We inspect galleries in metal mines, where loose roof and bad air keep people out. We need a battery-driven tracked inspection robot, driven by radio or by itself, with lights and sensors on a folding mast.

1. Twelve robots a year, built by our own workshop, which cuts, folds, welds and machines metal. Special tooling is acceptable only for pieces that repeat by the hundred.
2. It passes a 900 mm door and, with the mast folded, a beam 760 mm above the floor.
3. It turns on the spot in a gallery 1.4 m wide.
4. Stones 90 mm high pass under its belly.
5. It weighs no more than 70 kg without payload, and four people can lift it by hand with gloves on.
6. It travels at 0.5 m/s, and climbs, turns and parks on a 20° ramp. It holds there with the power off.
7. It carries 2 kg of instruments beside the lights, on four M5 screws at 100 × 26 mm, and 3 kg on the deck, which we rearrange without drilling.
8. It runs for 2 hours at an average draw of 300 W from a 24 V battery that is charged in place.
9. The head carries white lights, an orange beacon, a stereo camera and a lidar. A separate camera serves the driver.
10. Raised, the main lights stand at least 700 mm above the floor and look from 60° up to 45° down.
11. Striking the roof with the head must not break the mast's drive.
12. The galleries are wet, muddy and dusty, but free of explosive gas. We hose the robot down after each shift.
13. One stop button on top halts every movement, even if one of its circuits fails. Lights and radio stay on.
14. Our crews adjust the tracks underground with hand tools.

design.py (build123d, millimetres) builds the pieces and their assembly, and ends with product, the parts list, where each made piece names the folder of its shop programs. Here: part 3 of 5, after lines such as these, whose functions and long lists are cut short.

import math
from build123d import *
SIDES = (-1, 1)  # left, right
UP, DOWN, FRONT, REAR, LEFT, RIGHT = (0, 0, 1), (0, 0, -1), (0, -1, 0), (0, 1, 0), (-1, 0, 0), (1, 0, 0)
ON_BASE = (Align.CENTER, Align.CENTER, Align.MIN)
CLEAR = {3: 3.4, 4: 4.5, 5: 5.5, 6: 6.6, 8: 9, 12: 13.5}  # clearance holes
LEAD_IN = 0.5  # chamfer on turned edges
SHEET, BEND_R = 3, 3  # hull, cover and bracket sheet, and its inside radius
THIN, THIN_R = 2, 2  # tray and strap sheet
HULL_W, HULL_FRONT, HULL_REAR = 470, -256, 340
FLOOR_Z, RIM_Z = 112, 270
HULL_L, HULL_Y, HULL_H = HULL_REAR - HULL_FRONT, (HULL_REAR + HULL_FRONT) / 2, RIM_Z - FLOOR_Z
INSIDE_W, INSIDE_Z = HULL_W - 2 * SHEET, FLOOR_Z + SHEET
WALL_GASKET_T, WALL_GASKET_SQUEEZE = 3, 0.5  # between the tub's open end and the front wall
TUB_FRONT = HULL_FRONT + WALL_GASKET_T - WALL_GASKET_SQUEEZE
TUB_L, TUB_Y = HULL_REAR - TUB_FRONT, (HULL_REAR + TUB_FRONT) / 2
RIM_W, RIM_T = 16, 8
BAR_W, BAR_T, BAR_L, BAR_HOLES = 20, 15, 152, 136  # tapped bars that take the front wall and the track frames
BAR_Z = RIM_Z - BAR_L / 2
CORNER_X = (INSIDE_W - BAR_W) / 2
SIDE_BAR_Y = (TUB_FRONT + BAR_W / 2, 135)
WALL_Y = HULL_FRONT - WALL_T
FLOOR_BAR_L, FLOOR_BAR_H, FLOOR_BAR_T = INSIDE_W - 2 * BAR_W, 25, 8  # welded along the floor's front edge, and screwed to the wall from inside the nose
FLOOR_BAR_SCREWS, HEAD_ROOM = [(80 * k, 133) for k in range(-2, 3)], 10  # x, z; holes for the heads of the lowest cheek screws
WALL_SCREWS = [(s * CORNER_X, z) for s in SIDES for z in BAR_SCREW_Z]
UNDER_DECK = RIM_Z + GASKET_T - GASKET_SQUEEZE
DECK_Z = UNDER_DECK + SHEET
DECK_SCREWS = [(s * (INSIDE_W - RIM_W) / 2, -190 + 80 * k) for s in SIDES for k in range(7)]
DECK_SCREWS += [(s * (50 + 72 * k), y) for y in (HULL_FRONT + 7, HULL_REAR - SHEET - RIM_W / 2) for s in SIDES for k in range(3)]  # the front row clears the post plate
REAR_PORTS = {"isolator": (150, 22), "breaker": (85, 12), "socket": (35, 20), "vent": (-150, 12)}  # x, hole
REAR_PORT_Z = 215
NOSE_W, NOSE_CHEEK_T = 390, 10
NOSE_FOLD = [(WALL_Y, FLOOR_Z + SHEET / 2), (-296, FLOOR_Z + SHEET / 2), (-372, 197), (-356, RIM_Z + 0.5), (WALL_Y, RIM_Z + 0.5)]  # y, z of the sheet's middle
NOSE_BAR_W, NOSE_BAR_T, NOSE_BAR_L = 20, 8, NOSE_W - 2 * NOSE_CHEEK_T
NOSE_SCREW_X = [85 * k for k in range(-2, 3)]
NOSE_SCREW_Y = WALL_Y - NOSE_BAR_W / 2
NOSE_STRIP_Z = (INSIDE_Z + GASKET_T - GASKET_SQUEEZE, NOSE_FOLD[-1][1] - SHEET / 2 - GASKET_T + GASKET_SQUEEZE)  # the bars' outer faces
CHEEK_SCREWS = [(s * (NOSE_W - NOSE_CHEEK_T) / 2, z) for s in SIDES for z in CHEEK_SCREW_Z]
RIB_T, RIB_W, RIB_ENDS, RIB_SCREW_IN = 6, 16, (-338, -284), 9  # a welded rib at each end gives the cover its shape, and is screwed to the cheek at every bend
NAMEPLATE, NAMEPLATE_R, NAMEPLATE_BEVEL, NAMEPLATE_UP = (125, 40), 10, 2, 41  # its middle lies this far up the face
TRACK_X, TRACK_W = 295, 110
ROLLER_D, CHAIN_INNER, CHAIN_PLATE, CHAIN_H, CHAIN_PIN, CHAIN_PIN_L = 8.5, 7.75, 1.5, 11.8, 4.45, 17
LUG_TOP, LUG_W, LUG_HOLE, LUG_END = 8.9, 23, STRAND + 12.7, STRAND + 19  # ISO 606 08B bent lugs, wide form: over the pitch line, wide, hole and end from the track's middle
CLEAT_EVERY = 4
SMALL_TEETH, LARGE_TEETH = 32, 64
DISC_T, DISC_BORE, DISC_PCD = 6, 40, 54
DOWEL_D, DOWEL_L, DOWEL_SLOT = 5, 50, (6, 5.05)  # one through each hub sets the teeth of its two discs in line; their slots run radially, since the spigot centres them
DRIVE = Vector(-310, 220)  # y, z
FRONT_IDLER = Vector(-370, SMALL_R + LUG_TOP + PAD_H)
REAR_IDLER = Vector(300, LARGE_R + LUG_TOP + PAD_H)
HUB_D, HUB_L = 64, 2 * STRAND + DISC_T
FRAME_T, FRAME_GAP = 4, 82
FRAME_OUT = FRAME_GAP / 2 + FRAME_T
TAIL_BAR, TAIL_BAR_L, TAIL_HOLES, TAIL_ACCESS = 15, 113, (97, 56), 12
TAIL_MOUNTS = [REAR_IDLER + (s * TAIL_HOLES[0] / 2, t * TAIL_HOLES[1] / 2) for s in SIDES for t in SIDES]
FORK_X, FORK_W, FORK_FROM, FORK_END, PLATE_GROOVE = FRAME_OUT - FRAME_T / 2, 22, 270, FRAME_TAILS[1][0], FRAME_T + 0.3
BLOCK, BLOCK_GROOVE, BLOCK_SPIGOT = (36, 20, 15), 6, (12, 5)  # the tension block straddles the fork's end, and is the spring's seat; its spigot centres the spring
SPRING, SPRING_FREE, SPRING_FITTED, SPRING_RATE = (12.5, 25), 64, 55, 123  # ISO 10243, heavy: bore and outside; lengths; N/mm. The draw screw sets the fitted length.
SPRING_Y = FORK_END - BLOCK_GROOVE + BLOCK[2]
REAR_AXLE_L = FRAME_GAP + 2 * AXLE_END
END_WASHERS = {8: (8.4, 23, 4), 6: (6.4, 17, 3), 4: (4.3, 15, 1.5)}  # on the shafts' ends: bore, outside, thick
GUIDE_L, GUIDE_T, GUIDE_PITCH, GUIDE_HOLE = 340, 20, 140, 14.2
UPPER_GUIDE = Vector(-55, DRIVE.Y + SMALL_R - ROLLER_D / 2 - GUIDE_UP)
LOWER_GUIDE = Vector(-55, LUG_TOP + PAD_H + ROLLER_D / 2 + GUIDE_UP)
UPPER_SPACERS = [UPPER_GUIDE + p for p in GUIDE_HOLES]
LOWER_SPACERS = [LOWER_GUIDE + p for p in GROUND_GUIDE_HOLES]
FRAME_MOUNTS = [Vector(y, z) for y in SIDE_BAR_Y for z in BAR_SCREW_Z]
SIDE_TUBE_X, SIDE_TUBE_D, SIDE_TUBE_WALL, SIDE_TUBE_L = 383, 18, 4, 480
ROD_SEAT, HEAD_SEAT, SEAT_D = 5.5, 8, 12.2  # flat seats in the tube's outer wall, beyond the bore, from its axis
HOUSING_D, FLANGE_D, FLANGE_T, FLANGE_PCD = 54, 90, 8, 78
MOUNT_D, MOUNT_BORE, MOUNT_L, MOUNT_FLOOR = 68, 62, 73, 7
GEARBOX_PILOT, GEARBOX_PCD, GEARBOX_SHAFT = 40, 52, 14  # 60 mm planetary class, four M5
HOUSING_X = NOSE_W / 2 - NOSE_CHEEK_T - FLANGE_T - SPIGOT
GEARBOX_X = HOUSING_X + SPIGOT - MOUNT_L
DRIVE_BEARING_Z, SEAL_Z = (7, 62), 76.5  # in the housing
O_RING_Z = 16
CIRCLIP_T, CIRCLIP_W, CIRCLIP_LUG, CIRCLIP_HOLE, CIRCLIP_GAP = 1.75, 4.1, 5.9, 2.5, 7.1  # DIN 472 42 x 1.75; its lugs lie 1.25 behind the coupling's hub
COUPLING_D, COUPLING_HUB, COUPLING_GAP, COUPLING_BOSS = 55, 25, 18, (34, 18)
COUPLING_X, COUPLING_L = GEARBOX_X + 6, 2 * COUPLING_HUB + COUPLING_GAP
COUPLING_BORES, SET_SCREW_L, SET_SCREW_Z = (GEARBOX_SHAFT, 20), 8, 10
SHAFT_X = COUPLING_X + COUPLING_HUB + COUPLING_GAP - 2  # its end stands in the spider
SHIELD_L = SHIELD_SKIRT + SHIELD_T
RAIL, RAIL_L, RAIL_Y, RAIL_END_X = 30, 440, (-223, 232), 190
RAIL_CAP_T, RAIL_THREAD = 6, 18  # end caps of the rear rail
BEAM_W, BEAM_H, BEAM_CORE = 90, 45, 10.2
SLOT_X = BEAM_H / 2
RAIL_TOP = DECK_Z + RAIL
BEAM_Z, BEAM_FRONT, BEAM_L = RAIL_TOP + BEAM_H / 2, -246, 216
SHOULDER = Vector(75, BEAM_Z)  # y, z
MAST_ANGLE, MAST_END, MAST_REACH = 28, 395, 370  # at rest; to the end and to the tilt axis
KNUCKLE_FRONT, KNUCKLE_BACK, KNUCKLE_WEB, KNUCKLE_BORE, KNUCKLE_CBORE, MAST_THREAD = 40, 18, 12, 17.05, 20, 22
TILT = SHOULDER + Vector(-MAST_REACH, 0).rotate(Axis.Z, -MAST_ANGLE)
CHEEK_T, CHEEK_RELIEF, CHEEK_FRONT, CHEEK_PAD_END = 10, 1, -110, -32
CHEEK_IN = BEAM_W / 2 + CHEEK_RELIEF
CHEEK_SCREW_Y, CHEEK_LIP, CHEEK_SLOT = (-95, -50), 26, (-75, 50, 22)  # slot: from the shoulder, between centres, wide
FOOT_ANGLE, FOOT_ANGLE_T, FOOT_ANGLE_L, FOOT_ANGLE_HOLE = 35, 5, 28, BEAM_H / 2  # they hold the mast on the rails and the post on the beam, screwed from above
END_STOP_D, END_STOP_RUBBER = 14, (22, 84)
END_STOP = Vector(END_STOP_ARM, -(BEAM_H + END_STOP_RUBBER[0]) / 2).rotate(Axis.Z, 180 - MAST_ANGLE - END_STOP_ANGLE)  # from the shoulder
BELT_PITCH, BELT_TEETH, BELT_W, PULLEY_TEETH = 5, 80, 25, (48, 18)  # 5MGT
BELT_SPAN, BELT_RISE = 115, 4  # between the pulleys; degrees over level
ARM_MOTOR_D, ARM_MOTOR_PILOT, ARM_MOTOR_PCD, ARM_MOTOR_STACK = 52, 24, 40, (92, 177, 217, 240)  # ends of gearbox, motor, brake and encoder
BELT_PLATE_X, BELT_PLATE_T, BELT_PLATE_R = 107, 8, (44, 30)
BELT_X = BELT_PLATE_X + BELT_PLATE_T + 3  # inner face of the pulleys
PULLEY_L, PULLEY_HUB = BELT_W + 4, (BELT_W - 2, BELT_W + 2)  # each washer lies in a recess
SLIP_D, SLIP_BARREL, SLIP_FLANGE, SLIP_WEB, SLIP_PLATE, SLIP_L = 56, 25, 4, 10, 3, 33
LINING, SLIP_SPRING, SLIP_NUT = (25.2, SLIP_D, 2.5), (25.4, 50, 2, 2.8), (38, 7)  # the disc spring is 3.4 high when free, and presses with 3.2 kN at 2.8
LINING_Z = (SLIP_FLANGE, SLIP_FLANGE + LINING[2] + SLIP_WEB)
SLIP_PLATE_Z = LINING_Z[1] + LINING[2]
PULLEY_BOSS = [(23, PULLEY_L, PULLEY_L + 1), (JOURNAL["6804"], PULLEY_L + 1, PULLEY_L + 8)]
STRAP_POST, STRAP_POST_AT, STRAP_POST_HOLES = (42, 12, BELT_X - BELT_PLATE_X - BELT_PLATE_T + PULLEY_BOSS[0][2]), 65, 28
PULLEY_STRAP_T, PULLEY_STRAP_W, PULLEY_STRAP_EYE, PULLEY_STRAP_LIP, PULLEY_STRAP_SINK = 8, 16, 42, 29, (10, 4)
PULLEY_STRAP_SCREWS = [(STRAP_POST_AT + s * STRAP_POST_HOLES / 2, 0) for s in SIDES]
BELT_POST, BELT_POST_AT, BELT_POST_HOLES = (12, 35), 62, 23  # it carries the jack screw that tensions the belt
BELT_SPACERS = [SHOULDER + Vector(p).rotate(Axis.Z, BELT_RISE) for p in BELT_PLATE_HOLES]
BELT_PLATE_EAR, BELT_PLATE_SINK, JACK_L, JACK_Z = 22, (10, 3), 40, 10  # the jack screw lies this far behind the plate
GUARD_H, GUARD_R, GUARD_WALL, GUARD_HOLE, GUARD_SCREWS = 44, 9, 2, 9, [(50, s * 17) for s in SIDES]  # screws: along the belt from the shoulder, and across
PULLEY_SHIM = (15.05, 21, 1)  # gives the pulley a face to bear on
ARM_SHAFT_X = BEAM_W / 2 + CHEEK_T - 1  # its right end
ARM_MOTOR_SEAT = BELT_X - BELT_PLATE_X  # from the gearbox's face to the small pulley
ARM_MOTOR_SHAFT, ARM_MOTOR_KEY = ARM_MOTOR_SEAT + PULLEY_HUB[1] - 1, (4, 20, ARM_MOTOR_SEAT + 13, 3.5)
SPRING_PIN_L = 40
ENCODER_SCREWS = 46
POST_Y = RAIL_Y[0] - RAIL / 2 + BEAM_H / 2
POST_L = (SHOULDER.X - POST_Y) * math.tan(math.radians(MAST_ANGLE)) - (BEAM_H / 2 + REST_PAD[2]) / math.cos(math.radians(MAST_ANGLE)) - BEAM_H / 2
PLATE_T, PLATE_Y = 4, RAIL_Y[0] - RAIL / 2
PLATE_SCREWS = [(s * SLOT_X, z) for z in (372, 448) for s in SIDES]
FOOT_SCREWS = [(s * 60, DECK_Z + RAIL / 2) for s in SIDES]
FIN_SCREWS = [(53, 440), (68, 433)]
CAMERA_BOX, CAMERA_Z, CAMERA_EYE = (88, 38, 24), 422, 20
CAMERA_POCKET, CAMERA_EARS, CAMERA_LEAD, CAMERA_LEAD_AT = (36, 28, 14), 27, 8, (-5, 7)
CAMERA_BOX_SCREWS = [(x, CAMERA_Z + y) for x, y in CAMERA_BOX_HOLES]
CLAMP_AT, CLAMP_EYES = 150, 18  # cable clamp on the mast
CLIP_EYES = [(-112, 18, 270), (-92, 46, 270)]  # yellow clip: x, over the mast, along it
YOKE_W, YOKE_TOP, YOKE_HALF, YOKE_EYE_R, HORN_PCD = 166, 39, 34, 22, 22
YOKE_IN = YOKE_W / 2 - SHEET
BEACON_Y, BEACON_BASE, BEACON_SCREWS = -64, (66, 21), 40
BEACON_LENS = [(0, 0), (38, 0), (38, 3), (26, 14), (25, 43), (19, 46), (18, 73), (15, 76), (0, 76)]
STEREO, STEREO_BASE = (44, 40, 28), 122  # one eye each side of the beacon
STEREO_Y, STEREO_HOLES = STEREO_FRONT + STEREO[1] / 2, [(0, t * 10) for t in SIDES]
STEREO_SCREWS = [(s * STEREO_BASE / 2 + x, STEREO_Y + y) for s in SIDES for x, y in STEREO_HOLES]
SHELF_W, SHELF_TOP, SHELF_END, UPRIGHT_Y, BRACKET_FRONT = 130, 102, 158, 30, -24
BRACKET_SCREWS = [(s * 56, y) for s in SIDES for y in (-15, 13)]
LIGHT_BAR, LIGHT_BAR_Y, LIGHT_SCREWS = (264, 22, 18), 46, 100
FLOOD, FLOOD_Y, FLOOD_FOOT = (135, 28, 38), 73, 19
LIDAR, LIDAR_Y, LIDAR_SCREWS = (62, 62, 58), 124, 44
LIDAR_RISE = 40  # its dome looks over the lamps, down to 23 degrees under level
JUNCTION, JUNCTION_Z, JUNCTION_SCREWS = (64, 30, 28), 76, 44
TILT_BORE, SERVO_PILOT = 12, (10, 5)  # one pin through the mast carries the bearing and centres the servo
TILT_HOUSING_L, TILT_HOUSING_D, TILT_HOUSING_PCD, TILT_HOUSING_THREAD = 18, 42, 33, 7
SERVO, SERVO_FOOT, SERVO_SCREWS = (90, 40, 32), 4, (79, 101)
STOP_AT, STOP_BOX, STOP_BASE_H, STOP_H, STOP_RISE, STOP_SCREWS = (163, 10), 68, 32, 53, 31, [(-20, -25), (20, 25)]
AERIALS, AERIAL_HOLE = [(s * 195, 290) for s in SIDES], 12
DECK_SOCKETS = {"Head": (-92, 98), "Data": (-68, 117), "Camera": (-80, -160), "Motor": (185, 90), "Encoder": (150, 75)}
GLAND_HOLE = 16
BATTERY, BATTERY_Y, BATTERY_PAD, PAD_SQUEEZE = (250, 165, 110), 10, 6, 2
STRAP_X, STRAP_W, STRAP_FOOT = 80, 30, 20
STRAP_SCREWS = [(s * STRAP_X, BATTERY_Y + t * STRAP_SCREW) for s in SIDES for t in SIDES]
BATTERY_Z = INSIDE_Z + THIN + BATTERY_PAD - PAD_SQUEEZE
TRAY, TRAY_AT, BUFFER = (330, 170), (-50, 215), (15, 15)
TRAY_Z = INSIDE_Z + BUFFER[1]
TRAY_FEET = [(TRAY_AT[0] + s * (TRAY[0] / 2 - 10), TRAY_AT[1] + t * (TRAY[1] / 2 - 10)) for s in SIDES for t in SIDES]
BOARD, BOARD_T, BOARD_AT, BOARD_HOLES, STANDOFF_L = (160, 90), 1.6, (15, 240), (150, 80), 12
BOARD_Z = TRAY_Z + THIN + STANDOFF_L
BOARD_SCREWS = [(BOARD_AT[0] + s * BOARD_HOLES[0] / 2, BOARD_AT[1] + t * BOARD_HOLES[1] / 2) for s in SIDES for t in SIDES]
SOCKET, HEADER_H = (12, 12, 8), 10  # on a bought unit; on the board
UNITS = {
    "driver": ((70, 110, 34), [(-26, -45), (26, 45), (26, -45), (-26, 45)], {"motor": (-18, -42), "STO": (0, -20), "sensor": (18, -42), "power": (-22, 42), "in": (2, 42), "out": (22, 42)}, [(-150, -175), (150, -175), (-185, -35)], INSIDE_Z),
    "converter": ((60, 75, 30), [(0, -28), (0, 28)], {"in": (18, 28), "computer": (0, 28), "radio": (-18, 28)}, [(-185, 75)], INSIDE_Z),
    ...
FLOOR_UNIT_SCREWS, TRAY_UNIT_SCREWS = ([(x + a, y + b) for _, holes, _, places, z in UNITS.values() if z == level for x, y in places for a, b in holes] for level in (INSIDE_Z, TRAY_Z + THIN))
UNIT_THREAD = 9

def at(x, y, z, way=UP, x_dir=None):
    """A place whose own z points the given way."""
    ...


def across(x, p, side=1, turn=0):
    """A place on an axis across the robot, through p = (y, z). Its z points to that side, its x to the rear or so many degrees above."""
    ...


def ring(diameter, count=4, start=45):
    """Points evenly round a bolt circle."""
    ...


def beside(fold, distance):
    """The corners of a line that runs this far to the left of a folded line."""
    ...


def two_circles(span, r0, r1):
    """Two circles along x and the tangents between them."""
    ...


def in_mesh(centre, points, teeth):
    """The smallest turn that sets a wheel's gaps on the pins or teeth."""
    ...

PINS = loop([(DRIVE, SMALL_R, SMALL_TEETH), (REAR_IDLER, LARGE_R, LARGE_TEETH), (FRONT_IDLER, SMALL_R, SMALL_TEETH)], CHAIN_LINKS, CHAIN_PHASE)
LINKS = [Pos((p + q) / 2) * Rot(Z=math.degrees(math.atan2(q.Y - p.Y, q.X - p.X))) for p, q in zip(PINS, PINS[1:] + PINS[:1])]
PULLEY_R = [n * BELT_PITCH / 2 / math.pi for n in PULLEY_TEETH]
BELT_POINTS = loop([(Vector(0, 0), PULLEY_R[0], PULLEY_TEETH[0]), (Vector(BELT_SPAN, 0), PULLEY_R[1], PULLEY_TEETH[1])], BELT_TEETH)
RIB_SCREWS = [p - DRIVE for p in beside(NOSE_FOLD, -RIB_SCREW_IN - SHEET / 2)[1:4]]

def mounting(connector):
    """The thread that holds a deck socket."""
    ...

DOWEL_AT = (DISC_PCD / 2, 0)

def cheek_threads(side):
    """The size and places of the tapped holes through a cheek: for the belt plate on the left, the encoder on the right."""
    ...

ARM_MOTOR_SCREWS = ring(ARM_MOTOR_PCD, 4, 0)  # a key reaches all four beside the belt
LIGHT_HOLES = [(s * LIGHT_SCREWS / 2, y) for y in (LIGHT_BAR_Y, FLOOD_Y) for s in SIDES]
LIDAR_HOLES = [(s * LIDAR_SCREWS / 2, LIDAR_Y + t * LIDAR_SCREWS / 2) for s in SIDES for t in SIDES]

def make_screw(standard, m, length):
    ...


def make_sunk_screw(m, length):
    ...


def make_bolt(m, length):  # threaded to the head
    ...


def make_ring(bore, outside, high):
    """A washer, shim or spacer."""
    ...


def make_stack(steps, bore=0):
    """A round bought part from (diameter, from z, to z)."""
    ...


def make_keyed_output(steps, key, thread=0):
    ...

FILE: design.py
def jaws(turn):
    """Three jaws of a coupling, from above."""
    with BuildSketch() as sketch:
        Circle(COUPLING_D / 2)
        Circle(COUPLING_BOSS[0] / 2, mode=Mode.SUBTRACT)
        for k in range(3):
            corners = [Vector(COUPLING_D, 0).rotate(Axis.Z, turn + 120 * k + a) for a in (15, 60, 105)]
            Polygon((0, 0), *corners, align=None, mode=Mode.SUBTRACT)
    return sketch.sketch


def make_coupling_hub(bore, keyway):
    with BuildPart() as hub:
        add(make_stack([(COUPLING_BOSS[0], 0, COUPLING_BOSS[1]), (COUPLING_D, COUPLING_BOSS[1], COUPLING_HUB)], bore))
        Box(keyway[1], keyway[0], COUPLING_HUB, align=(Align.MIN, Align.CENTER, Align.MIN), mode=Mode.SUBTRACT)
        extrude(jaws(30).moved(Pos(Z=COUPLING_HUB)), amount=COUPLING_GAP - 2)
        with Locations(at(-COUPLING_BOSS[0] / 2, 0, SET_SCREW_Z, LEFT)):
            Hole(5 / 2, COUPLING_BOSS[0] / 2)
    return hub.part


def make_coupling_spider():
    with BuildPart() as spider:
        add(make_ring(27, COUPLING_D - 1, COUPLING_GAP))
        for turn in (30, 90):
            extrude(jaws(turn), amount=COUPLING_GAP, mode=Mode.SUBTRACT)
    return spider.part


def make_arm_motor_part(k):
    """The gearbox, motor, brake or encoder of the shoulder's gearmotor; its output leaves along z."""
    start, end = (0, *ARM_MOTOR_STACK)[k:k + 2]
    with BuildPart() as part:
        add(make_stack([(ARM_MOTOR_D - (0, 4, 4, 8)[k], -end, -start)]))
        chamfer(part.edges().filter_by(GeomType.CIRCLE), 0.8)
        if k == 0:
            Cylinder(ARM_MOTOR_PILOT / 2, 3, align=ON_BASE)
            Hole(15.1 / 2, 25)
            with Locations(*ARM_MOTOR_SCREWS):
                Hole(4 / 2, 10)
    return part.part


def make_arm_motor_output():
    return make_keyed_output([(15, -24.9, ARM_MOTOR_SEAT), (12, ARM_MOTOR_SEAT, ARM_MOTOR_SHAFT)], ARM_MOTOR_KEY, 4)


def make_pulley_blank(k, turn=0):
    r = PULLEY_R[k]
    with BuildPart() as pulley:
        with BuildSketch():
            Circle(r - 0.57)
            with PolarLocations(r - 1.1, PULLEY_TEETH[k], turn):
                Circle(1.62, mode=Mode.SUBTRACT)
        extrude(amount=PULLEY_L)
        add(make_stack([(2 * r + 4, 0, 1.5), (2 * r + 4, PULLEY_L - 1.5, PULLEY_L)]))
    return pulley.part


def make_keyed_hub(blank, bore, keyway, recess, floor):
    """The blank with its bore, its keyway and a recess for the washer on the shaft's end."""
    top = blank.bounding_box().max.Z
    with BuildPart() as hub:
        add(blank)
        with Locations((0, 0, top)):
            CounterBoreHole(bore / 2, recess / 2, top - floor)
        Box(keyway[1], keyway[0], top, align=(Align.MIN, Align.CENTER, Align.MIN), mode=Mode.SUBTRACT)
    return hub.part


def make_small_pulley():
    with BuildPart() as pulley:
        add(make_pulley_blank(1))
        add(make_stack(PULLEY_BOSS))
        chamfer(pulley.edges().group_by(Axis.Z)[-1], LEAD_IN)
    return make_keyed_hub(pulley.part, 12, (4, 7.8), END_WASHERS[4][1] + 0.5, PULLEY_HUB[1])


def make_large_pulley(turn):
    with BuildPart() as pulley:
        add(make_pulley_blank(0, turn))
        add(make_stack([(SLIP_D + 2, 0, LINING_Z[1] - SLIP_WEB), (SLIP_D + 2, LINING_Z[1], PULLEY_L)]), mode=Mode.SUBTRACT)
        Hole(SLIP_BARREL / 2 + 0.05)
    return pulley.part


def make_slip_hub():
    return make_keyed_hub(make_stack([(SLIP_D, 0, SLIP_FLANGE), (SLIP_BARREL, SLIP_FLANGE, SLIP_L)]), 15, (5, 9.8), END_WASHERS[6][1] + 1, PULLEY_HUB[0])


def make_slip_spring():
    bore, outside, t, high = SLIP_SPRING
    with BuildPart() as spring:
        with BuildSketch(Plane.XZ):
            Polygon((outside / 2, 0), (outside / 2, t), (bore / 2 + 0.5, high), (bore / 2, high), (bore / 2, high - t), (outside / 2 - 0.5, 0), align=None)
        revolve(axis=Axis.Z)
    return spring.part


def make_slip_nut():
    d, high = SLIP_NUT
    with BuildPart() as nut:
        add(make_ring(SLIP_BARREL, d, high))
        with PolarLocations(d / 2, 4):
            Box(4, 5, high, align=ON_BASE, mode=Mode.SUBTRACT)
    return nut.part


def make_belt():
    with BuildPart() as belt:
        with BuildSketch():
            add(two_circles(BELT_SPAN, *[r + 1.17 for r in PULLEY_R]))
            add(two_circles(BELT_SPAN, *[r - 0.55 for r in PULLEY_R]), mode=Mode.SUBTRACT)
            with Locations(*[p + (b - a).normalized().rotate(Axis.Z, -90) * 1.1 for a, p, b in zip(BELT_POINTS[-1:] + BELT_POINTS, BELT_POINTS, BELT_POINTS[1:] + BELT_POINTS)]):
                Circle(1.45)
        extrude(amount=BELT_W)
    return belt.part


def make_shoulder_encoder():
    with BuildPart() as encoder:
        add(make_stack([(36, 0, 16)]))
        with BuildSketch():
            SlotCenterToCenter(ENCODER_SCREWS, 10)
        extrude(amount=3)
        with GridLocations(ENCODER_SCREWS, 0, 2, 1):
            Hole(CLEAR[3] / 2)
    return encoder.part


HORN_D, HORN_T = 30, 8


def make_servo_case():  # the horn turns about z
    length, w, high = SERVO
    with BuildPart() as case:
        for end, top in ((length - w / 2, high), (SERVO_SCREWS[1] + 9, SERVO_FOOT)):
            with BuildSketch() as plan:
                Rectangle(end, w, align=(Align.MIN, Align.CENTER))
                fillet(plan.vertices().group_by(Axis.X)[-1], 5)
                Circle(w / 2)
            extrude(amount=top)
        Hole(SERVO_PILOT[0] / 2, SERVO_PILOT[1] + 1)  # in line with the horn
        with Locations((0, 0, high)):
            Hole(HORN_D / 2 + 0.05, HORN_T - (YOKE_IN - BEAM_W / 2 - high) + 0.1)
        with Locations(*[(x, 0) for x in SERVO_SCREWS]):
            Hole(CLEAR[6] / 2)
    return case.part


def make_servo_horn():  # its face lies on z = 0
    with BuildPart() as horn:
        add(make_stack([(HORN_D, -HORN_T, 0)]))
        with Locations(*ring(HORN_PCD)):
            Hole(3 / 2, 6.5)
    return horn.part


def make_case(size, holes, edge=2, sockets=()):
    """A bought box that stands on z = 0, with M4 holes below and sockets on top."""
    with BuildPart() as case:
        Box(*size, align=ON_BASE)
        fillet(case.edges().filter_by(Axis.Z), edge)
        with Locations(*[at(x, y, 0, DOWN) for x, y in holes]):
            Hole(4 / 2, UNIT_THREAD)
        for x, y in sockets:
            with Locations((x, y, size[2])):
                Box(*SOCKET, align=ON_BASE)
    return case.part


def make_unit(name, fins=0):
    size, holes, sockets = UNITS[name][:3]
    with BuildPart() as unit:
        add(make_case(size, holes, 3, sockets.values()))
        if fins:
            with Locations((0, 0, size[2])):
                with GridLocations(size[0] / (fins + 1), 0, fins, 1):
                    Box(3, size[1] - 50, 16, mode=Mode.SUBTRACT)
    return unit.part


BATTERY_POLES = {"plus": (BATTERY[0] / 2, 65, 85, RIGHT), "minus": (BATTERY[0] / 2, 40, 85, RIGHT), "charge": (105, BATTERY[1] / 2, 85, REAR)}


def make_battery():
    with BuildPart() as battery:
        Box(*BATTERY, align=ON_BASE)
        fillet(battery.edges(), 5)
        with Locations(*[at(*pole) for pole in BATTERY_POLES.values()]):
            Cylinder(8, SOCKET[2], align=ON_BASE)
    return battery.part


def make_isolator():  # z = 0 is the wall's inner face, and z points out
    with BuildPart() as isolator:
        add(make_stack([(48, -38, 0), (REAR_PORTS["isolator"][1], 0, 16)]))
        with Locations((0, 0, 16)):
            Box(20, 7, 14, align=ON_BASE)
        with Locations(*[(s * 12, 0, -38) for s in SIDES]):
            Cylinder(4, 20)
    return isolator.part


def make_charge_socket():
    return make_stack([(REAR_PORTS["socket"][1], -22, 0), (28, 0, 3), (24, 3, 16)])


BREAKER_L, BREAKER_TABS = 40, 10


def make_breaker():  # z = 0 is the wall's inner face, and z points out
    with BuildPart() as breaker:
        add(make_stack([(REAR_PORTS["breaker"][1], 0, 12), (7, 12, 18)]))
        Box(20, 16, BREAKER_L - 8, align=(Align.CENTER, Align.CENTER, Align.MAX))
        with GridLocations(BREAKER_TABS, 0, 2, 1):
            Cylinder(2.5, BREAKER_L, align=(Align.CENTER, Align.CENTER, Align.MAX))
    return breaker.part


def make_vent():
    return make_stack([(REAR_PORTS["vent"][1], -10, 0), (18, 0, 7)])


def make_stop_base():
    with BuildPart() as base:
        add(make_case((STOP_BOX, STOP_BOX, STOP_BASE_H), STOP_SCREWS, 5))
        with Locations((0, 0, 12)):
            Box(STOP_BOX - 6, STOP_BOX - 6, STOP_BASE_H, align=ON_BASE, mode=Mode.SUBTRACT)
        Hole(GLAND_HOLE / 2)
    return base.part


def make_stop_lid():
    with BuildPart() as lid:
        with BuildSketch(Plane.XY.offset(STOP_BASE_H)):
            RectangleRounded(STOP_BOX, STOP_BOX, 5)
        extrude(amount=STOP_H - STOP_BASE_H)
        fillet(lid.edges().group_by(Axis.Z)[-1], 2)
        with Locations((0, 0, STOP_H - 3)):
            Box(STOP_BOX - 6, STOP_BOX - 6, STOP_H, align=(Align.CENTER, Align.CENTER, Align.MAX), mode=Mode.SUBTRACT)
        Hole(22.3 / 2)
        with Locations((0, 0, STOP_H)):
            with GridLocations(STOP_BOX - 13, STOP_BOX - 13, 2, 2):
                Hole(3, 1.5)
    return lid.part


def make_stop_switch():  # collar and contact blocks
    with BuildPart() as switch:
        add(make_stack([(30, 18, STOP_H - 3), (22, STOP_H - 3, STOP_H), (29, STOP_H, STOP_H + 8)]))
        with Locations((0, 0, STOP_H + 8)):
            Hole(9.1, 13)
    return switch.part


def make_stop_button():
    top = STOP_H + STOP_RISE
    with BuildPart() as button:
        add(make_stack([(18, STOP_H, top - 18), (28, top - 18, top - 8), (38, top - 8, top)]))
        fillet(button.edges().group_by(Axis.Z)[-1], 5)
    return button.part


def make_camera():  # z = 0 lies on the pocket's floor, and the lens looks along z
    with BuildPart() as camera:
        with BuildSketch():
            RectangleRounded(CAMERA_POCKET[0] - 2, CAMERA_POCKET[1] - 4, 4)
        extrude(amount=-3)
        Box(18, 22, 11, align=(Align.CENTER, Align.CENTER, Align.MAX))
        Cylinder(CAMERA_EYE / 2 - 0.1, 9, align=ON_BASE)
        with Locations((0, 0, 9)):
            Hole(6, 1)
        with GridLocations(CAMERA_EARS, 0, 2, 1):
            Hole(CLEAR[3] / 2)
    return camera.part


def make_stereo_camera():  # one eye
    w, deep, high = STEREO
    with BuildPart() as camera:
        add(make_case(STEREO, STEREO_HOLES, 3))
        with Locations(at(0, -deep / 2, high / 2, FRONT)):
            CounterBoreHole(4, 8, 0.5, 1.5)
        with Locations((0, 0, high)):  # the heads of its lid's screws
            with GridLocations(w - 9, deep - 9, 2, 2):
                Cylinder(2.75, 3, align=ON_BASE)
    return camera.part


def make_beacon_base():
    with BuildPart() as base:
        Cylinder(BEACON_BASE[0] / 2, BEACON_BASE[1], align=ON_BASE)
        with Locations(*[at(s * BEACON_SCREWS / 2, 0, 0, DOWN) for s in SIDES]):
            Hole(4 / 2, UNIT_THREAD)
    return base.part


def make_beacon_lens():
    with BuildPart() as lens:
        with BuildSketch(Plane.XZ) as section:
            Polygon(*BEACON_LENS, align=None)
            fillet(section.vertices().filter_by(lambda v: v.X > 0 and v.Y > 10), 3)
        revolve(axis=Axis.Z)
    return lens.part


LENS_T = 2


def make_lamp_body(size, foot=0):
    """A finned lamp that shines along -y; with a foot it stands this much higher."""
    w, deep, high = size
    with BuildPart() as lamp:
        with BuildSketch(Plane.XZ):
            with Locations((0, foot + high / 2)):
                RectangleRounded(w, high, 7)
        extrude(amount=deep / 2, both=True)
        with Locations((0, deep / 2, foot + high / 2)):
            with GridLocations(12, 0, int(w // 12) - 2, 1):
                Box(5, 8, high, mode=Mode.SUBTRACT)
        with GridLocations(LIGHT_SCREWS, 0, 2, 1):
            if foot:
                Box(12, 18, foot, align=ON_BASE)
            Cylinder(4 / 2, UNIT_THREAD, align=ON_BASE, mode=Mode.SUBTRACT)
    return lamp.part


def make_lamp_lens(size, foot=0):
    w, deep, high = size
    with BuildPart() as lens:
        with BuildSketch(Plane.XZ.offset(deep / 2)):
            with Locations((0, foot + high / 2)):
                RectangleRounded(w - 3, high - 3, 5.5)
        extrude(amount=LENS_T)
    return lens.part


def make_lidar():
    w, _, high = LIDAR
    with BuildPart() as lidar:
        add(make_case((w, w, high - 24), [(x, y - LIDAR_Y) for x, y in LIDAR_HOLES], 6))
        with Locations((0, 0, high - 24)):
            Cylinder(23, 24, align=ON_BASE)
        fillet(lidar.edges().group_by(Axis.Z)[-1], 20)
    return lidar.part


def make_junction_box():  # it stands on the bracket's upright
    return make_case((JUNCTION[0], JUNCTION[2], JUNCTION[1]), [(s * JUNCTION_SCREWS / 2, 0) for s in SIDES], 4)


def make_cable_clamp():
    with BuildPart() as clamp:
        Box(CLAMP_EYES + 14, 16, 14, align=ON_BASE)
        fillet(clamp.edges().filter_by(Axis.Y).group_by(Axis.Z)[-1], 5)
        Hole(CLEAR[6] / 2)
        with Locations(*[at(s * CLAMP_EYES / 2, 0, 7, REAR) for s in SIDES]):
            Hole(8.2 / 2)
    return clamp.part


def make_cable_clip():
    span = (Vector(CLIP_EYES[1]) - CLIP_EYES[0]).length
    with BuildPart() as clip:
        with BuildSketch():
            with Locations((span / 2, 0)):
                Rectangle(span, 9)
            with Locations((0, 0), (span, 0)):
                Circle(8)
                Circle(4.1, mode=Mode.SUBTRACT)
        extrude(amount=4, both=True)
    return clip.part


# ================================================================ where everything lies; left copies come before right ones
TRACKS = [across(s * TRACK_X, Vector(0, 0)) for s in SIDES]
CLEATS = [track * link * Pos(Y=LUG_TOP) * Rot(X=-90) for track in TRACKS for link in LINKS[::CLEAT_EVERY]]
DRIVE_CASES = [across(0, DRIVE, s) for s in SIDES]  # z is the distance from the middle
DRIVE_SHAFTS = [across(0, DRIVE, s, in_mesh(DRIVE, PINS, SMALL_TEETH)) for s in SIDES]
DRIVE_WHEELS, FRONT_WHEELS, REAR_WHEELS = ([across(s * (TRACK_X - HUB_L / 2), p, s, in_mesh(p, PINS, teeth)) for s in SIDES] for p, teeth in ((DRIVE, SMALL_TEETH), (FRONT_IDLER, SMALL_TEETH), (REAR_IDLER, LARGE_TEETH)))
IDLER_WHEELS, DISCS = FRONT_WHEELS + REAR_WHEELS, ("Sprocket", "Front idler disc", "Rear idler disc")
MAST_WAY = Vector(FRONT).rotate(Axis.X, -MAST_ANGLE)
MAST_UP = Vector(UP).rotate(Axis.X, -MAST_ANGLE)
MAST = at(0, SHOULDER.X, SHOULDER.Y, tuple(MAST_WAY))  # z runs along it
HEAD = Pos(0, TILT.X, TILT.Y)
ARM_SHAFT = MAST * at(ARM_SHAFT_X, 0, 0, LEFT)
BELT = across(-BELT_X, SHOULDER, -1, BELT_RISE)
BIG_PULLEY = MAST * at(-BELT_X, 0, 0, LEFT)
BIG_PULLEY_TURN = in_mesh(Vector(0, 0), [(BIG_PULLEY.inverse() * BELT * Pos(p)).position for p in BELT_POINTS], PULLEY_TEETH[0])
SMALL_PULLEY = BELT * Pos(BELT_SPAN, 0) * Rot(Z=in_mesh(Vector(BELT_SPAN, 0), BELT_POINTS, PULLEY_TEETH[1]))
ARM_MOTOR_FACE = BELT * Pos(BELT_SPAN, 0, -ARM_MOTOR_SEAT)
GUARD = BELT * Pos(Z=BELT_PLATE_X + BELT_PLATE_T - BELT_X)
PULLEY_STRAP = GUARD * Pos(BELT_SPAN, 0, STRAP_POST[2])
SERVO_AT = MAST * at(BEAM_W / 2, 0, MAST_REACH, RIGHT, DOWN)
CLAMP = MAST * at(-BEAM_W / 2, 0, CLAMP_AT, LEFT)
CAMERA = at(0, PLATE_Y - PLATE_T, CAMERA_Z, FRONT)
POST = Pos(0, POST_Y, RAIL_TOP + BEAM_H)
STOP = Pos(*STOP_AT, DECK_Z)
FACE_LOW, FACE_HIGH = beside(NOSE_FOLD, SHEET / 2)[2:4]
FACE_WAY = (FACE_HIGH - FACE_LOW).normalized()
NAMEPLATE_AT, NAMEPLATE_OUT = FACE_LOW + FACE_WAY * NAMEPLATE_UP, (0, -FACE_WAY.Y, FACE_WAY.X)
PORTS = {name: at(x, HULL_REAR, REAR_PORT_Z, REAR) for name, (x, _) in REAR_PORTS.items()}
DRIVE_BEARINGS = [p * Pos(Z=HOUSING_X + z) for p in DRIVE_CASES for z in DRIVE_BEARING_Z]
IDLER_BEARINGS = [p * Pos(Z=z) for p in IDLER_WHEELS for z in (0, HUB_L - 9)]
ARM_BEARINGS = [across(s * CHEEK_IN, SHOULDER, s) for s in SIDES]
OUTER_ARM_BEARING = across(-BELT_PLATE_X - BELT_PLATE_T, SHOULDER)
BELT_BACK = across(-BELT_PLATE_X, SHOULDER, 1, BELT_RISE)  # the belt plate's back
FOOT_ANGLES = [at(s * x, y, RAIL_TOP, UP, (s * way, 0, 0)) for x, y, way in zip((BEAM_W / 2, CHEEK_IN), RAIL_Y, (1, -1)) for s in SIDES]
RAIL_ENDS = [across(s * RAIL_L / 2, Vector(RAIL_Y[1], DECK_Z + RAIL / 2), s) for s in SIDES]
POST_ANGLES = [POST * at(s * SLOT_X, BEAM_H / 2, 0, UP, REAR) for s in SIDES]
TILT_BEARING = HEAD * at(TILT_HOUSING_L - YOKE_IN, 0, 0, LEFT)
FORKS = [at(s * (TRACK_X + f * FORK_X), SPRING_Y, REAR_IDLER.Y, REAR, UP) for s in SIDES for f in SIDES]  # z runs to the rear from each spring's seat


def along(places, z):
    return [p * Pos(Z=z) for p in places]


def below(points, z):
    return [at(x, y, z, DOWN) for x, y in points]


def in_track(points, distance, faces=SIDES):
    """Places this far from each track's middle, on its inner (-1) and outer (1) side."""
    return [across(s * (TRACK_X + f * distance), p, s * f) for s in SIDES for f in faces for p in points]


PLACES = {
    # hull
    "Hull tub": [Pos(0, TUB_Y, FLOOR_Z)],
    "Rear wall": [at(0, HULL_REAR, INSIDE_Z, FRONT)],
    "Rim": [Pos(0, HULL_Y, RIM_Z - RIM_T)],
    "Hull bar": [at(s * CORNER_X, TUB_FRONT + BAR_T, BAR_Z, FRONT) for s in SIDES] + [across(s * HULL_W / 2, Vector(y, BAR_Z), s) for s in SIDES for y in SIDE_BAR_Y],
    "Tail bar": [across(s * HULL_W / 2, REAR_IDLER + (0, t * TAIL_HOLES[1] / 2), s) for s in SIDES for t in SIDES],
    "Floor bar": [at(0, TUB_FRONT + FLOOR_BAR_T, INSIDE_Z, FRONT)],
    "Front wall": [at(0, HULL_FRONT, FLOOR_Z, FRONT)],
    "Wall gasket": [at(0, HULL_FRONT + WALL_GASKET_T, FLOOR_Z, FRONT)],
    "Nose bar": [Pos(0, NOSE_SCREW_Y, z) for z in (NOSE_STRIP_Z[0], NOSE_STRIP_Z[1] - NOSE_BAR_T)],
    "Nose gasket": [at(0, NOSE_SCREW_Y, z, way) for z, way in zip(NOSE_STRIP_Z, (DOWN, UP))],
    **dict.fromkeys(("Nose cheek", "Cheek seal"), [across(x, DRIVE) for x in (-NOSE_W / 2, NOSE_W / 2 - NOSE_CHEEK_T)]),
    "Nose cover": [Pos(0, WALL_Y, FLOOR_Z) * Rot(Z=90)],
    "Cover rib": [across(x, DRIVE) for x in (-NOSE_BAR_L / 2, NOSE_BAR_L / 2 - RIB_T)],
    "Nameplate": [at(0, NAMEPLATE_AT.X, NAMEPLATE_AT.Y, NAMEPLATE_OUT)],
    "Deck gasket": [Pos(0, HULL_Y, RIM_Z)],
    "Deck": [Pos(0, HULL_Y, UNDER_DECK)],
    "Deck rail": [across(0, Vector(y, DECK_Z + RAIL / 2)) for y in RAIL_Y],
    "Rail nut": [at(s * RAIL_END_X, y, DECK_Z, DOWN) for y in RAIL_Y for s in SIDES] + [at(x, PLATE_Y, z, FRONT) for x, z in FOOT_SCREWS] + [p * Pos(FOOT_ANGLE_HOLE, 0) for p in FOOT_ANGLES],
    "Rail cap": RAIL_ENDS,
    # track drives
    "Bearing housing": along(DRIVE_CASES, HOUSING_X),
    "Drive bearing outer ring": DRIVE_BEARINGS,
    "Drive bearing inner ring": DRIVE_BEARINGS,
    "Housing circlip": along(DRIVE_CASES, HOUSING_X + DRIVE_BEARING_Z[0] - CIRCLIP_T),
    "Shaft seal": along(DRIVE_CASES, HOUSING_X + SEAL_Z),
    "Housing O-ring": along(DRIVE_CASES, HOUSING_X + O_RING_Z),
    **dict.fromkeys(("Motor mount", "Gearbox", "Track motor", "Track brake", "Track encoder"), along(DRIVE_CASES, GEARBOX_X)),
    "Gearbox output": along(DRIVE_SHAFTS, GEARBOX_X),
    "Coupling motor hub": along(DRIVE_SHAFTS, COUPLING_X),
    "Coupling spider": along(DRIVE_SHAFTS, COUPLING_X + COUPLING_HUB),
    "Coupling shaft hub": [p * Rot(X=180) for p in along(DRIVE_SHAFTS, COUPLING_X + COUPLING_L)],
    "Set screw": [p * at(-bore / 2 - SET_SCREW_L, 0, COUPLING_X + z, LEFT) for p in DRIVE_SHAFTS for bore, z in zip(COUPLING_BORES, (SET_SCREW_Z, COUPLING_L - SET_SCREW_Z))],
    **dict.fromkeys(("Drive shaft", "Coupling key", "Wheel key"), along(DRIVE_SHAFTS, SHAFT_X)),
    "Dirt shield": along(DRIVE_WHEELS, -SHIELD_L),
    "Drive hub": DRIVE_WHEELS,
    "Wheel washer": along(DRIVE_WHEELS, HUB_L),
    # track frames and tracks
    **{name: [p * Pos(Z=z) for p in wheels for z in (0, HUB_L - DISC_T)] for name, wheels in zip(DISCS, (DRIVE_WHEELS, FRONT_WHEELS, REAR_WHEELS))},
    "Idler hub": IDLER_WHEELS,
    "Disc dowel": [p * Pos(*DOWEL_AT, (HUB_L - DOWEL_L) / 2) for p in DRIVE_WHEELS + IDLER_WHEELS],
    "Idler bearing outer ring": IDLER_BEARINGS,
    "Idler bearing inner ring": IDLER_BEARINGS,
    "Axle circlip": [p * Pos(Z=z) for p in IDLER_WHEELS for z in (-1, HUB_L)],
    "Front axle": [t * Pos(FRONT_IDLER) * Pos(Z=-FRAME_GAP / 2) for t in TRACKS],
    "Rear axle": [t * Pos(REAR_IDLER) * Pos(Z=-REAR_AXLE_L / 2) for t in TRACKS],
    **{name: [across(s * (TRACK_X + f * FORK_X) - FRAME_T / 2, Vector(0, 0)) for s in SIDES] for name, f in zip(("Frame plate", "Outer plate"), SIDES)},
    "Frame spacer": [t * Pos(p) * Pos(Z=-FRAME_GAP / 2) for t in TRACKS for p in UPPER_SPACERS + LOWER_SPACERS],
    "Frame sleeve": [t * Pos(p) * Pos(Z=-FRAME_GAP / 2) for t in TRACKS for p in FRAME_MOUNTS],
    **{name: [across(s * (TRACK_X + f * (FRAME_GAP / 2 - GUIDE_T)), p, s * f, 90 - 90 * s * f * up) for s in SIDES for f in SIDES] for name, p, up in (("Track guide", UPPER_GUIDE, 1), ("Ground guide", LOWER_GUIDE, -1))},
    "Axle slider": in_track([REAR_IDLER], FORK_X),
    "Tension block": along(FORKS, -BLOCK[2]),
    "Take-up spring": FORKS,
    "Spring washer": along(FORKS, SPRING_FITTED),
    "Side rod": in_track(UPPER_SPACERS, FRAME_OUT, [1]),
    "Side tube": [at(s * SIDE_TUBE_X, UPPER_GUIDE.X, UPPER_GUIDE.Y, REAR, (s, 0, 0)) for s in SIDES],
    "Chain pair": TRACKS,
    "Cleat bar": CLEATS,
    "Cleat pad": CLEATS,
    # mast
    "Base beam": [at(0, BEAM_FRONT, BEAM_Z, REAR)],

    "Beam nut": [across(s * BEAM_W / 2, Vector(y, BEAM_Z), s) for y in (RAIL_Y[0], *CHEEK_SCREW_Y) for s in SIDES] + [p * Pos(FOOT_ANGLE_HOLE, 0) for p in POST_ANGLES],
    "Foot angle": FOOT_ANGLES + POST_ANGLES,
    "Left cheek": [across(-BEAM_W / 2, SHOULDER)],
    "Right cheek": [across(BEAM_W / 2, SHOULDER)],
    "End stop bar": [across(-CHEEK_IN, SHOULDER + END_STOP)],
    "End stop rubber": [across(-END_STOP_RUBBER[1] / 2, SHOULDER + END_STOP)],
    "Shoulder bearing outer ring": [*ARM_BEARINGS, OUTER_ARM_BEARING],
    "Shoulder bearing inner ring": [*ARM_BEARINGS, OUTER_ARM_BEARING],
    "Shoulder shim": along(ARM_BEARINGS, -CHEEK_RELIEF),
    "Knuckle": [MAST],
    **dict.fromkeys(("Shoulder shaft", "Pulley key", "Encoder magnet"), [ARM_SHAFT]),
    "Knuckle pin": [MAST * at(0, SPRING_PIN_L / 2, 0, REAR)],  # its slot faces the load
    "Mast": [MAST * Pos(Z=KNUCKLE_FRONT)],
    "Mast nut": [SERVO_AT * Pos(x, 0) for x in SERVO_SCREWS] + [MAST * at(-BEAM_W / 2, 0, CLAMP_AT, LEFT, UP)],
    "Shoulder encoder": [across(BEAM_W / 2 + CHEEK_T, SHOULDER)],
    "Belt spacer": [across(-BELT_PLATE_X, p) for p in BELT_SPACERS[:2]],
    "Belt post": [BELT_BACK * Pos(BELT_POST_AT, 0)],
    "Jack nut": [BELT_BACK * at(BELT_POST_AT + BELT_POST[0] / 2, 0, JACK_Z, RIGHT)],
    "Belt plate": [BELT_BACK * Pos(Z=-BELT_PLATE_T)],
    **dict.fromkeys(("Shoulder gearbox", "Shoulder motor", "Shoulder brake", "Shoulder motor encoder"), [ARM_MOTOR_FACE]),
    "Shoulder motor output": [SMALL_PULLEY * Pos(Z=-ARM_MOTOR_SEAT)],
    "Pulley shim": [BIG_PULLEY * Pos(Z=-PULLEY_SHIM[2])],
    **dict.fromkeys(("Large pulley", "Slip hub"), [BIG_PULLEY]),
    "Slip lining": [BIG_PULLEY * Pos(Z=z) for z in LINING_Z],
    "Slip plate": [BIG_PULLEY * Pos(Z=SLIP_PLATE_Z)],
    "Slip spring": [BIG_PULLEY * Pos(Z=SLIP_PLATE_Z + SLIP_PLATE)],
    "Slip nut": [BIG_PULLEY * Pos(Z=SLIP_PLATE_Z + SLIP_PLATE + SLIP_SPRING[3])],
    "Large pulley washer": [BIG_PULLEY * Pos(Z=PULLEY_HUB[0])],
    "Small pulley": [SMALL_PULLEY],
    "Small pulley washer": [SMALL_PULLEY * Pos(Z=PULLEY_HUB[1])],
    "Strap post": [GUARD * Pos(STRAP_POST_AT, 0)],
    **dict.fromkeys(("Pulley strap", "Pulley bearing outer ring", "Pulley bearing inner ring"), [PULLEY_STRAP]),
    "Belt": [BELT * Pos(Z=(PULLEY_L - BELT_W) / 2)],
    "Belt guard": [GUARD],
    "Post": [POST],
    "Post nut": [at(x, PLATE_Y, z, FRONT, UP) for x, z in PLATE_SCREWS] + [p * at(0, 0, FOOT_ANGLE_HOLE, RIGHT, UP) for p in POST_ANGLES],
    "Rest pad": [POST * Pos(Z=POST_L) * Rot(X=-MAST_ANGLE)],
    "Post plate": [at(0, PLATE_Y, 0, FRONT)],
    "Servo guard": [at(0, PLATE_Y - PLATE_T, 0, FRONT)],
    "Camera housing": [CAMERA],
    "Driving camera": [CAMERA * Pos(Z=CAMERA_POCKET[2])],
    "Camera bush": [CAMERA * at(-CAMERA_BOX[0] / 2, *CAMERA_LEAD_AT, LEFT)],
    "Cable clamp": [CLAMP],
    "Cable clip": [MAST * at(*CLIP_EYES[0], UP, Vector(CLIP_EYES[1]) - CLIP_EYES[0])],
    # head
    "Tilt servo": [SERVO_AT],
    "Servo horn": [HEAD * at(YOKE_IN, 0, 0, RIGHT)],
    "Tilt pin": [MAST * at(BEAM_W / 2 + SERVO_PILOT[1], 0, MAST_REACH, LEFT)],
    "Tilt bearing outer ring": [TILT_BEARING],
    "Tilt bearing inner ring": [TILT_BEARING],
    "Tilt housing": [HEAD * at(-YOKE_IN, 0, 0, RIGHT)],
    "Yoke": [HEAD],
    "Lamp bracket": [HEAD * Rot(Z=90)],
    "Bracket nut": [HEAD * Pos(x, y, YOKE_TOP + SHEET) for x, y in BRACKET_SCREWS],
    "Stereo camera": [HEAD * Pos(s * STEREO_BASE / 2, STEREO_Y, YOKE_TOP) for s in SIDES],
    "Beacon base": [HEAD * Pos(0, BEACON_Y, YOKE_TOP)],
    "Beacon lens": [HEAD * Pos(0, BEACON_Y, YOKE_TOP + BEACON_BASE[1])],
    **dict.fromkeys(("Light bar", "Light bar lens"), [HEAD * Pos(0, LIGHT_BAR_Y, SHELF_TOP)]),
    **dict.fromkeys(("Flood light", "Flood light lens"), [HEAD * Pos(0, FLOOD_Y, SHELF_TOP)]),
    "Lidar spacer": [HEAD * Pos(x, y, SHELF_TOP) for x, y in LIDAR_HOLES],
    "Lidar": [HEAD * Pos(0, LIDAR_Y, SHELF_TOP + LIDAR_RISE)],
    "Junction box": [HEAD * at(0, UPRIGHT_Y + SHEET / 2, JUNCTION_Z, REAR)],
    # electrics
    **dict.fromkeys(("Stop box base", "Stop box lid", "Stop switch", "Stop button"), [STOP]),
    "Aerial": [Pos(x, y, DECK_Z) for x, y in AERIALS],
    "Aerial nut": below(AERIALS, UNDER_DECK),
    "Gland": below([STOP_AT], UNDER_DECK),
    **{f"{name} {half}": [Pos(x, y, DECK_Z)] for name, (x, y) in DECK_SOCKETS.items() for half in ("socket", "plug")},
    "Deck socket nut": below([place for name, place in DECK_SOCKETS.items() if mounting(name) == 16], UNDER_DECK),
    "Isolator": [PORTS["isolator"] * Pos(Z=-SHEET)],
    "Isolator nut": [PORTS["isolator"]],
    "Breaker": [PORTS["breaker"] * Pos(Z=-SHEET)],
    "Breaker nut": [PORTS["breaker"]],
    "Charge socket": [PORTS["socket"]],
    "Socket nut": [PORTS["socket"] * Pos(Z=-SHEET - 5), *below([place for name, place in DECK_SOCKETS.items() if mounting(name) == 20], UNDER_DECK)],
    "Vent": [PORTS["vent"]],
    "Vent nut": [PORTS["vent"] * Pos(Z=-SHEET - 4)],
    "Battery cradle": [Pos(0, BATTERY_Y, INSIDE_Z)],
    "Battery pad": [Pos(0, BATTERY_Y, INSIDE_Z + THIN)],
    "Battery": [Pos(0, BATTERY_Y, BATTERY_Z)],
    "Battery strap": [Pos(s * STRAP_X, BATTERY_Y, INSIDE_Z + THIN) * Rot(Z=90) for s in SIDES],
    "Strap stud": [Pos(x, y, FLOOR_Z) for x, y in STRAP_SCREWS],
    "Strap nut": [Pos(x, y, INSIDE_Z + 2 * THIN) for x, y in STRAP_SCREWS],
    "Rubber mount": [Pos(x, y, INSIDE_Z) for x, y in TRAY_FEET],
    "Electronics tray": [Pos(*TRAY_AT, TRAY_Z)],
    "Standoff": [Pos(x, y, TRAY_Z + THIN) for x, y in BOARD_SCREWS],
    "Controller board": [Pos(*BOARD_AT, BOARD_Z)],
    **{name: [Pos(x, y, UNITS[unit][4]) for x, y in UNITS[unit][3]] for name, unit in (
        ("Motor driver", "driver"), ("Converter", "converter"), ("Contactor", "contactor"), ("Distribution block", "block"), ("Main fuse", "fuse"), ("Charge fuse", "charge"), ("Computer", "computer"), ("Radio", "radio"), ("Inertial unit", "inertial"))},
}

CAP, BUTTON, SUNK, HEXAGON = "ISO4762", "ISO7380", "ISO10642", "ISO4017"
SCREWS = {  # standard, thread, length, places
    "Wall screw": (BUTTON, 6, 16, [at(x, WALL_Y, z, FRONT) for x, z in WALL_SCREWS]),
    "Floor bar screw": (BUTTON, 5, 14, [at(x, WALL_Y, z, FRONT) for x, z in FLOOR_BAR_SCREWS]),
    "Cheek screw": (CAP, 5, 14, [at(x, HULL_FRONT, z, REAR) for x, z in CHEEK_SCREWS]),
    "Cover screw": (SUNK, 4, 16, [across(s * NOSE_W / 2, DRIVE + p, s) for s in SIDES for p in RIB_SCREWS]),
    "Nose screw": (BUTTON, 5, 12, [at(x, NOSE_SCREW_Y, NOSE_FOLD[-1][1] + SHEET / 2) for x in NOSE_SCREW_X]),
    "Belly screw": (CAP, 5, 12, below([(x, NOSE_SCREW_Y) for x in NOSE_SCREW_X], FLOOR_Z)),
    "Deck screw": (BUTTON, 5, 12, [Pos(x, y, DECK_Z) for x, y in DECK_SCREWS]),
    "Rail screw": (BUTTON, 6, 10, below([(s * RAIL_END_X, y) for y in RAIL_Y for s in SIDES], UNDER_DECK)),
    "Rail cap screw": (BUTTON, 8, 20, along(RAIL_ENDS, RAIL_CAP_T)),
    "Angle foot screw": (BUTTON, 6, 12, [p * Pos(FOOT_ANGLE_HOLE, 0, FOOT_ANGLE_T) for p in FOOT_ANGLES]),
    "Beam foot screw": (BUTTON, 6, 16, [p * at(FOOT_ANGLE_T, 0, FOOT_ANGLE_HOLE, RIGHT) for p in FOOT_ANGLES[:2]]),
    "Cheek foot screw": (BUTTON, 6, 14, [p * at(FOOT_ANGLE_T, 0, FOOT_ANGLE_HOLE, RIGHT) for p in FOOT_ANGLES[2:]]),
    "Flange screw": (BUTTON, 5, 25, [p * Pos(x, y, NOSE_W / 2) for p in DRIVE_CASES for x, y in ring(FLANGE_PCD)]),
    "Gearbox screw": (CAP, 5, 16, [p * Pos(x, y, GEARBOX_X + MOUNT_FLOOR) for p in DRIVE_CASES for x, y in ring(GEARBOX_PCD)]),
    "Wheel screw": (BUTTON, 8, 20, along(DRIVE_WHEELS, HUB_L + END_WASHERS[8][2])),
    "Disc screw": (BUTTON, 5, 16, [p * at(x, y, z, way) for p in DRIVE_WHEELS + IDLER_WHEELS for z, way in ((0, DOWN), (HUB_L, UP)) for x, y in ring(DISC_PCD)]),
    "Inner frame screw": (BUTTON, 6, 16, in_track([FRONT_IDLER, *LOWER_SPACERS, *UPPER_SPACERS], FRAME_OUT, [-1])),
    "Outer frame screw": (BUTTON, 6, 16, in_track([FRONT_IDLER, *LOWER_SPACERS], FRAME_OUT, [1])),
    "Side tube screw": (CAP, 6, 70, in_track(UPPER_SPACERS, SIDE_TUBE_X + HEAD_SEAT - TRACK_X, [1])),
    "Frame mount screw": (CAP, 6, 100, in_track(FRAME_MOUNTS, FRAME_OUT, [1])),
    "Tail screw": (BUTTON, 6, 14, [across(s * (TRACK_X - FRAME_GAP / 2), p, s) for s in SIDES for p in TAIL_MOUNTS]),
    "Draw screw": (HEXAGON, 8, 120, along(FORKS, SPRING_FITTED + END_WASHERS[8][2])),
    "Cleat screw": (BUTTON, 4, 8, [p * at(0, s * LUG_HOLE, -CHAIN_PLATE, DOWN) for p in CLEATS for s in SIDES]),
    "Beam screw": (CAP, 6, 20, [across(s * (BEAM_W / 2 + CHEEK_T), Vector(y, BEAM_Z), s) for s in SIDES for y in CHEEK_SCREW_Y]),
    "End stop screw": (BUTTON, 6, 25, [across(s * (BEAM_W / 2 + CHEEK_T), SHOULDER + END_STOP, s) for s in SIDES]),
    "Knuckle screw": (CAP, 12, 30, [MAST * at(s * SLOT_X, 0, KNUCKLE_FRONT - KNUCKLE_WEB, DOWN) for s in SIDES]),
    "Encoder screw": (CAP, 3, 10, [across(BEAM_W / 2 + CHEEK_T + 3, SHOULDER + p) for p in cheek_threads(1)[1]]),
    "Belt plate screw": (CAP, 5, 65, [across(BELT_PLATE_SINK[1] - BELT_PLATE_X - BELT_PLATE_T, p, -1) for p in BELT_SPACERS]),
    "Jack screw": (HEXAGON, 6, JACK_L, [BELT_BACK * at(BELT_SPAN - ARM_MOTOR_D / 2 - JACK_L, 0, JACK_Z, LEFT)]),
    "Shoulder motor screw": (BUTTON, 4, 16, [ARM_MOTOR_FACE * Pos(x, y, BELT_PLATE_T) for x, y in ARM_MOTOR_SCREWS]),
    "Large pulley screw": (BUTTON, 6, 16, [BIG_PULLEY * Pos(Z=PULLEY_HUB[0] + END_WASHERS[6][2])]),
    "Small pulley screw": (BUTTON, 4, 12, [SMALL_PULLEY * Pos(Z=PULLEY_HUB[1] + END_WASHERS[4][2])]),
    "Pulley strap screw": (BUTTON, 5, 45, [GUARD * Pos(x, y, STRAP_POST[2] + PULLEY_STRAP_T - PULLEY_STRAP_SINK[1]) for x, y in PULLEY_STRAP_SCREWS]),
    "Guard screw": (CAP, 4, 16, [GUARD * Pos(x, y, 10) for x, y in GUARD_SCREWS]),
    "Post foot screw": (BUTTON, 6, 16, [p * q for q in (Pos(FOOT_ANGLE_HOLE, 0, FOOT_ANGLE_T), at(FOOT_ANGLE_T, 0, FOOT_ANGLE_HOLE, RIGHT)) for p in POST_ANGLES]),
    "Post screw": (BUTTON, 6, 16, [at(x, PLATE_Y - PLATE_T, z, FRONT) for x, z in PLATE_SCREWS]),
    "Plate foot screw": (BUTTON, 6, 12, [at(x, PLATE_Y - PLATE_T, z, FRONT) for x, z in FOOT_SCREWS]),
    "Servo guard screw": (BUTTON, 4, 8, [at(x, PLATE_Y - PLATE_T - SHEET, z, FRONT) for x, z in FIN_SCREWS]),
    "Camera housing screw": (BUTTON, 4, 12, [at(x, PLATE_Y, z, REAR) for x, z in CAMERA_BOX_SCREWS]),
    "Camera screw": (CAP, 3, 8, [CAMERA * at(s * CAMERA_EARS / 2, 0, CAMERA_POCKET[2] - 3, DOWN) for s in SIDES]),
    "Clamp screw": (BUTTON, 6, 25, [CLAMP * Pos(Z=14)]),
    "Servo screw": (BUTTON, 6, 16, [SERVO_AT * Pos(x, 0, SERVO_FOOT) for x in SERVO_SCREWS]),
    "Yoke screw": (BUTTON, 3, 8, [HEAD * at(s * YOKE_W / 2, y, z, (s, 0, 0)) for s, pcd in zip(SIDES, (TILT_HOUSING_PCD, HORN_PCD)) for y, z in ring(pcd)]),
    "Bracket screw": (BUTTON, 4, 12, [HEAD * p for p in below(BRACKET_SCREWS, YOKE_TOP - SHEET)]),
    "Stereo camera screw": (BUTTON, 4, 10, [HEAD * p for p in below(STEREO_SCREWS, YOKE_TOP - SHEET)]),
    "Beacon screw": (BUTTON, 4, 10, [HEAD * p for p in below([(s * BEACON_SCREWS / 2, BEACON_Y) for s in SIDES], YOKE_TOP - SHEET)]),
    "Shelf screw": (BUTTON, 4, 10, [HEAD * p for p in below(LIGHT_HOLES, SHELF_TOP - SHEET)]),
    "Lidar screw": (CAP, 4, 50, [HEAD * p for p in below(LIDAR_HOLES, SHELF_TOP - SHEET)]),
    "Junction screw": (BUTTON, 4, 10, [HEAD * at(s * JUNCTION_SCREWS / 2, UPRIGHT_Y - SHEET / 2, JUNCTION_Z, FRONT) for s in SIDES]),
    "Stop box screw": (BUTTON, 4, 10, [STOP * p for p in below(STOP_SCREWS, -SHEET)]),
    "Floor screw": (BUTTON, 4, 10, below(FLOOR_UNIT_SCREWS, FLOOR_Z)),
    "Mount screw": (BUTTON, 4, 8, below(TRAY_FEET, FLOOR_Z) + [Pos(x, y, TRAY_Z + THIN) for x, y in TRAY_FEET]),
    "Tray screw": (BUTTON, 4, 10, below(TRAY_UNIT_SCREWS, TRAY_Z)),
    "Standoff screw": (BUTTON, 3, 6, below(BOARD_SCREWS, TRAY_Z) + [Pos(x, y, BOARD_Z + BOARD_T) for x, y in BOARD_SCREWS]),
}
PLACES.update({name: screw[3] for name, screw in SCREWS.items()})


def copies(name, piece):
    return [piece.moved(place) for place in PLACES[name]]


def screws(name):
    standard, m, length, _ = SCREWS[name]
    return copies(name, make_bolt(m, length) if standard == HEXAGON else make_sunk_screw(m, length) if standard == SUNK else make_screw(standard, m, length))


def every(*names):
    return [f"{name}-{k + 1}" for name in names for k in range(len(PLACES[name]))]


def share(name, k, parts=2):
    """The copies in the k-th of so many equal shares; of two, 0 is the left side's."""
    count = len(PLACES[name]) // parts
    return every(name)[k * count:(k + 1) * count]


def on_side(k, *names):
    return [copy for name in names for copy in share(name, k)]


def of_wheel(w):
    """Hub, discs and disc screws of a wheel: 0 and 1 drive, 2 and 3 are the front idlers, 4 and 5 the rear ones."""
    hub = f"Drive hub-{w + 1}" if w < 2 else f"Idler hub-{w - 1}"
    return hub, share(DISCS[w // 2], w % 2), share("Disc screw", w, 6)


# ================================================================ order of assembly
def put(names, way=None, travel=30):
    names = [names] if isinstance(names, str) else list(names)
    return {"put": names} if way is None else {"put": names, "from": list(way), "travel": travel}


def put_round(names, *moves):
    """Put in by several straight moves, given from the place outward."""
    return {**put(names), "path": [list(move) for move in moves]}


def wound(name):
    return {**put(name), "in_place": "wound"}


def group(name, steps, way=None, travel=30):
    """Built aside, then put on as one."""
    return [{"group": name, "steps": steps}, put("@" + name, way, travel)]


def drive_in(name, names=None):
    """Steps that drive in these screws, each along its own axis."""
    ways = {}
    for copy in every(name) if names is None else names:
        place = PLACES[name][int(copy.rpartition("-")[2]) - 1]
        ways.setdefault(tuple(round(v, 4) for v in place.z_axis.direction), []).append(copy)
    return [put(each, way, SCREWS[name][2] + 2) for way, each in ways.items()]


def bearing(name, number):
    return [f"{name} bearing inner ring-{number}", f"{name} bearing outer ring-{number}"]


def wheel_steps(w):
    hub, discs, bolts = of_wheel(w)
    s = SIDES[w % 2]
    return [put(hub), put(f"Disc dowel-{w + 1}", (s, 0, 0), 55), put(discs[0], (-s, 0, 0), 10), put(discs[1], (s, 0, 0), 10), *drive_in("Disc screw", bolts)]
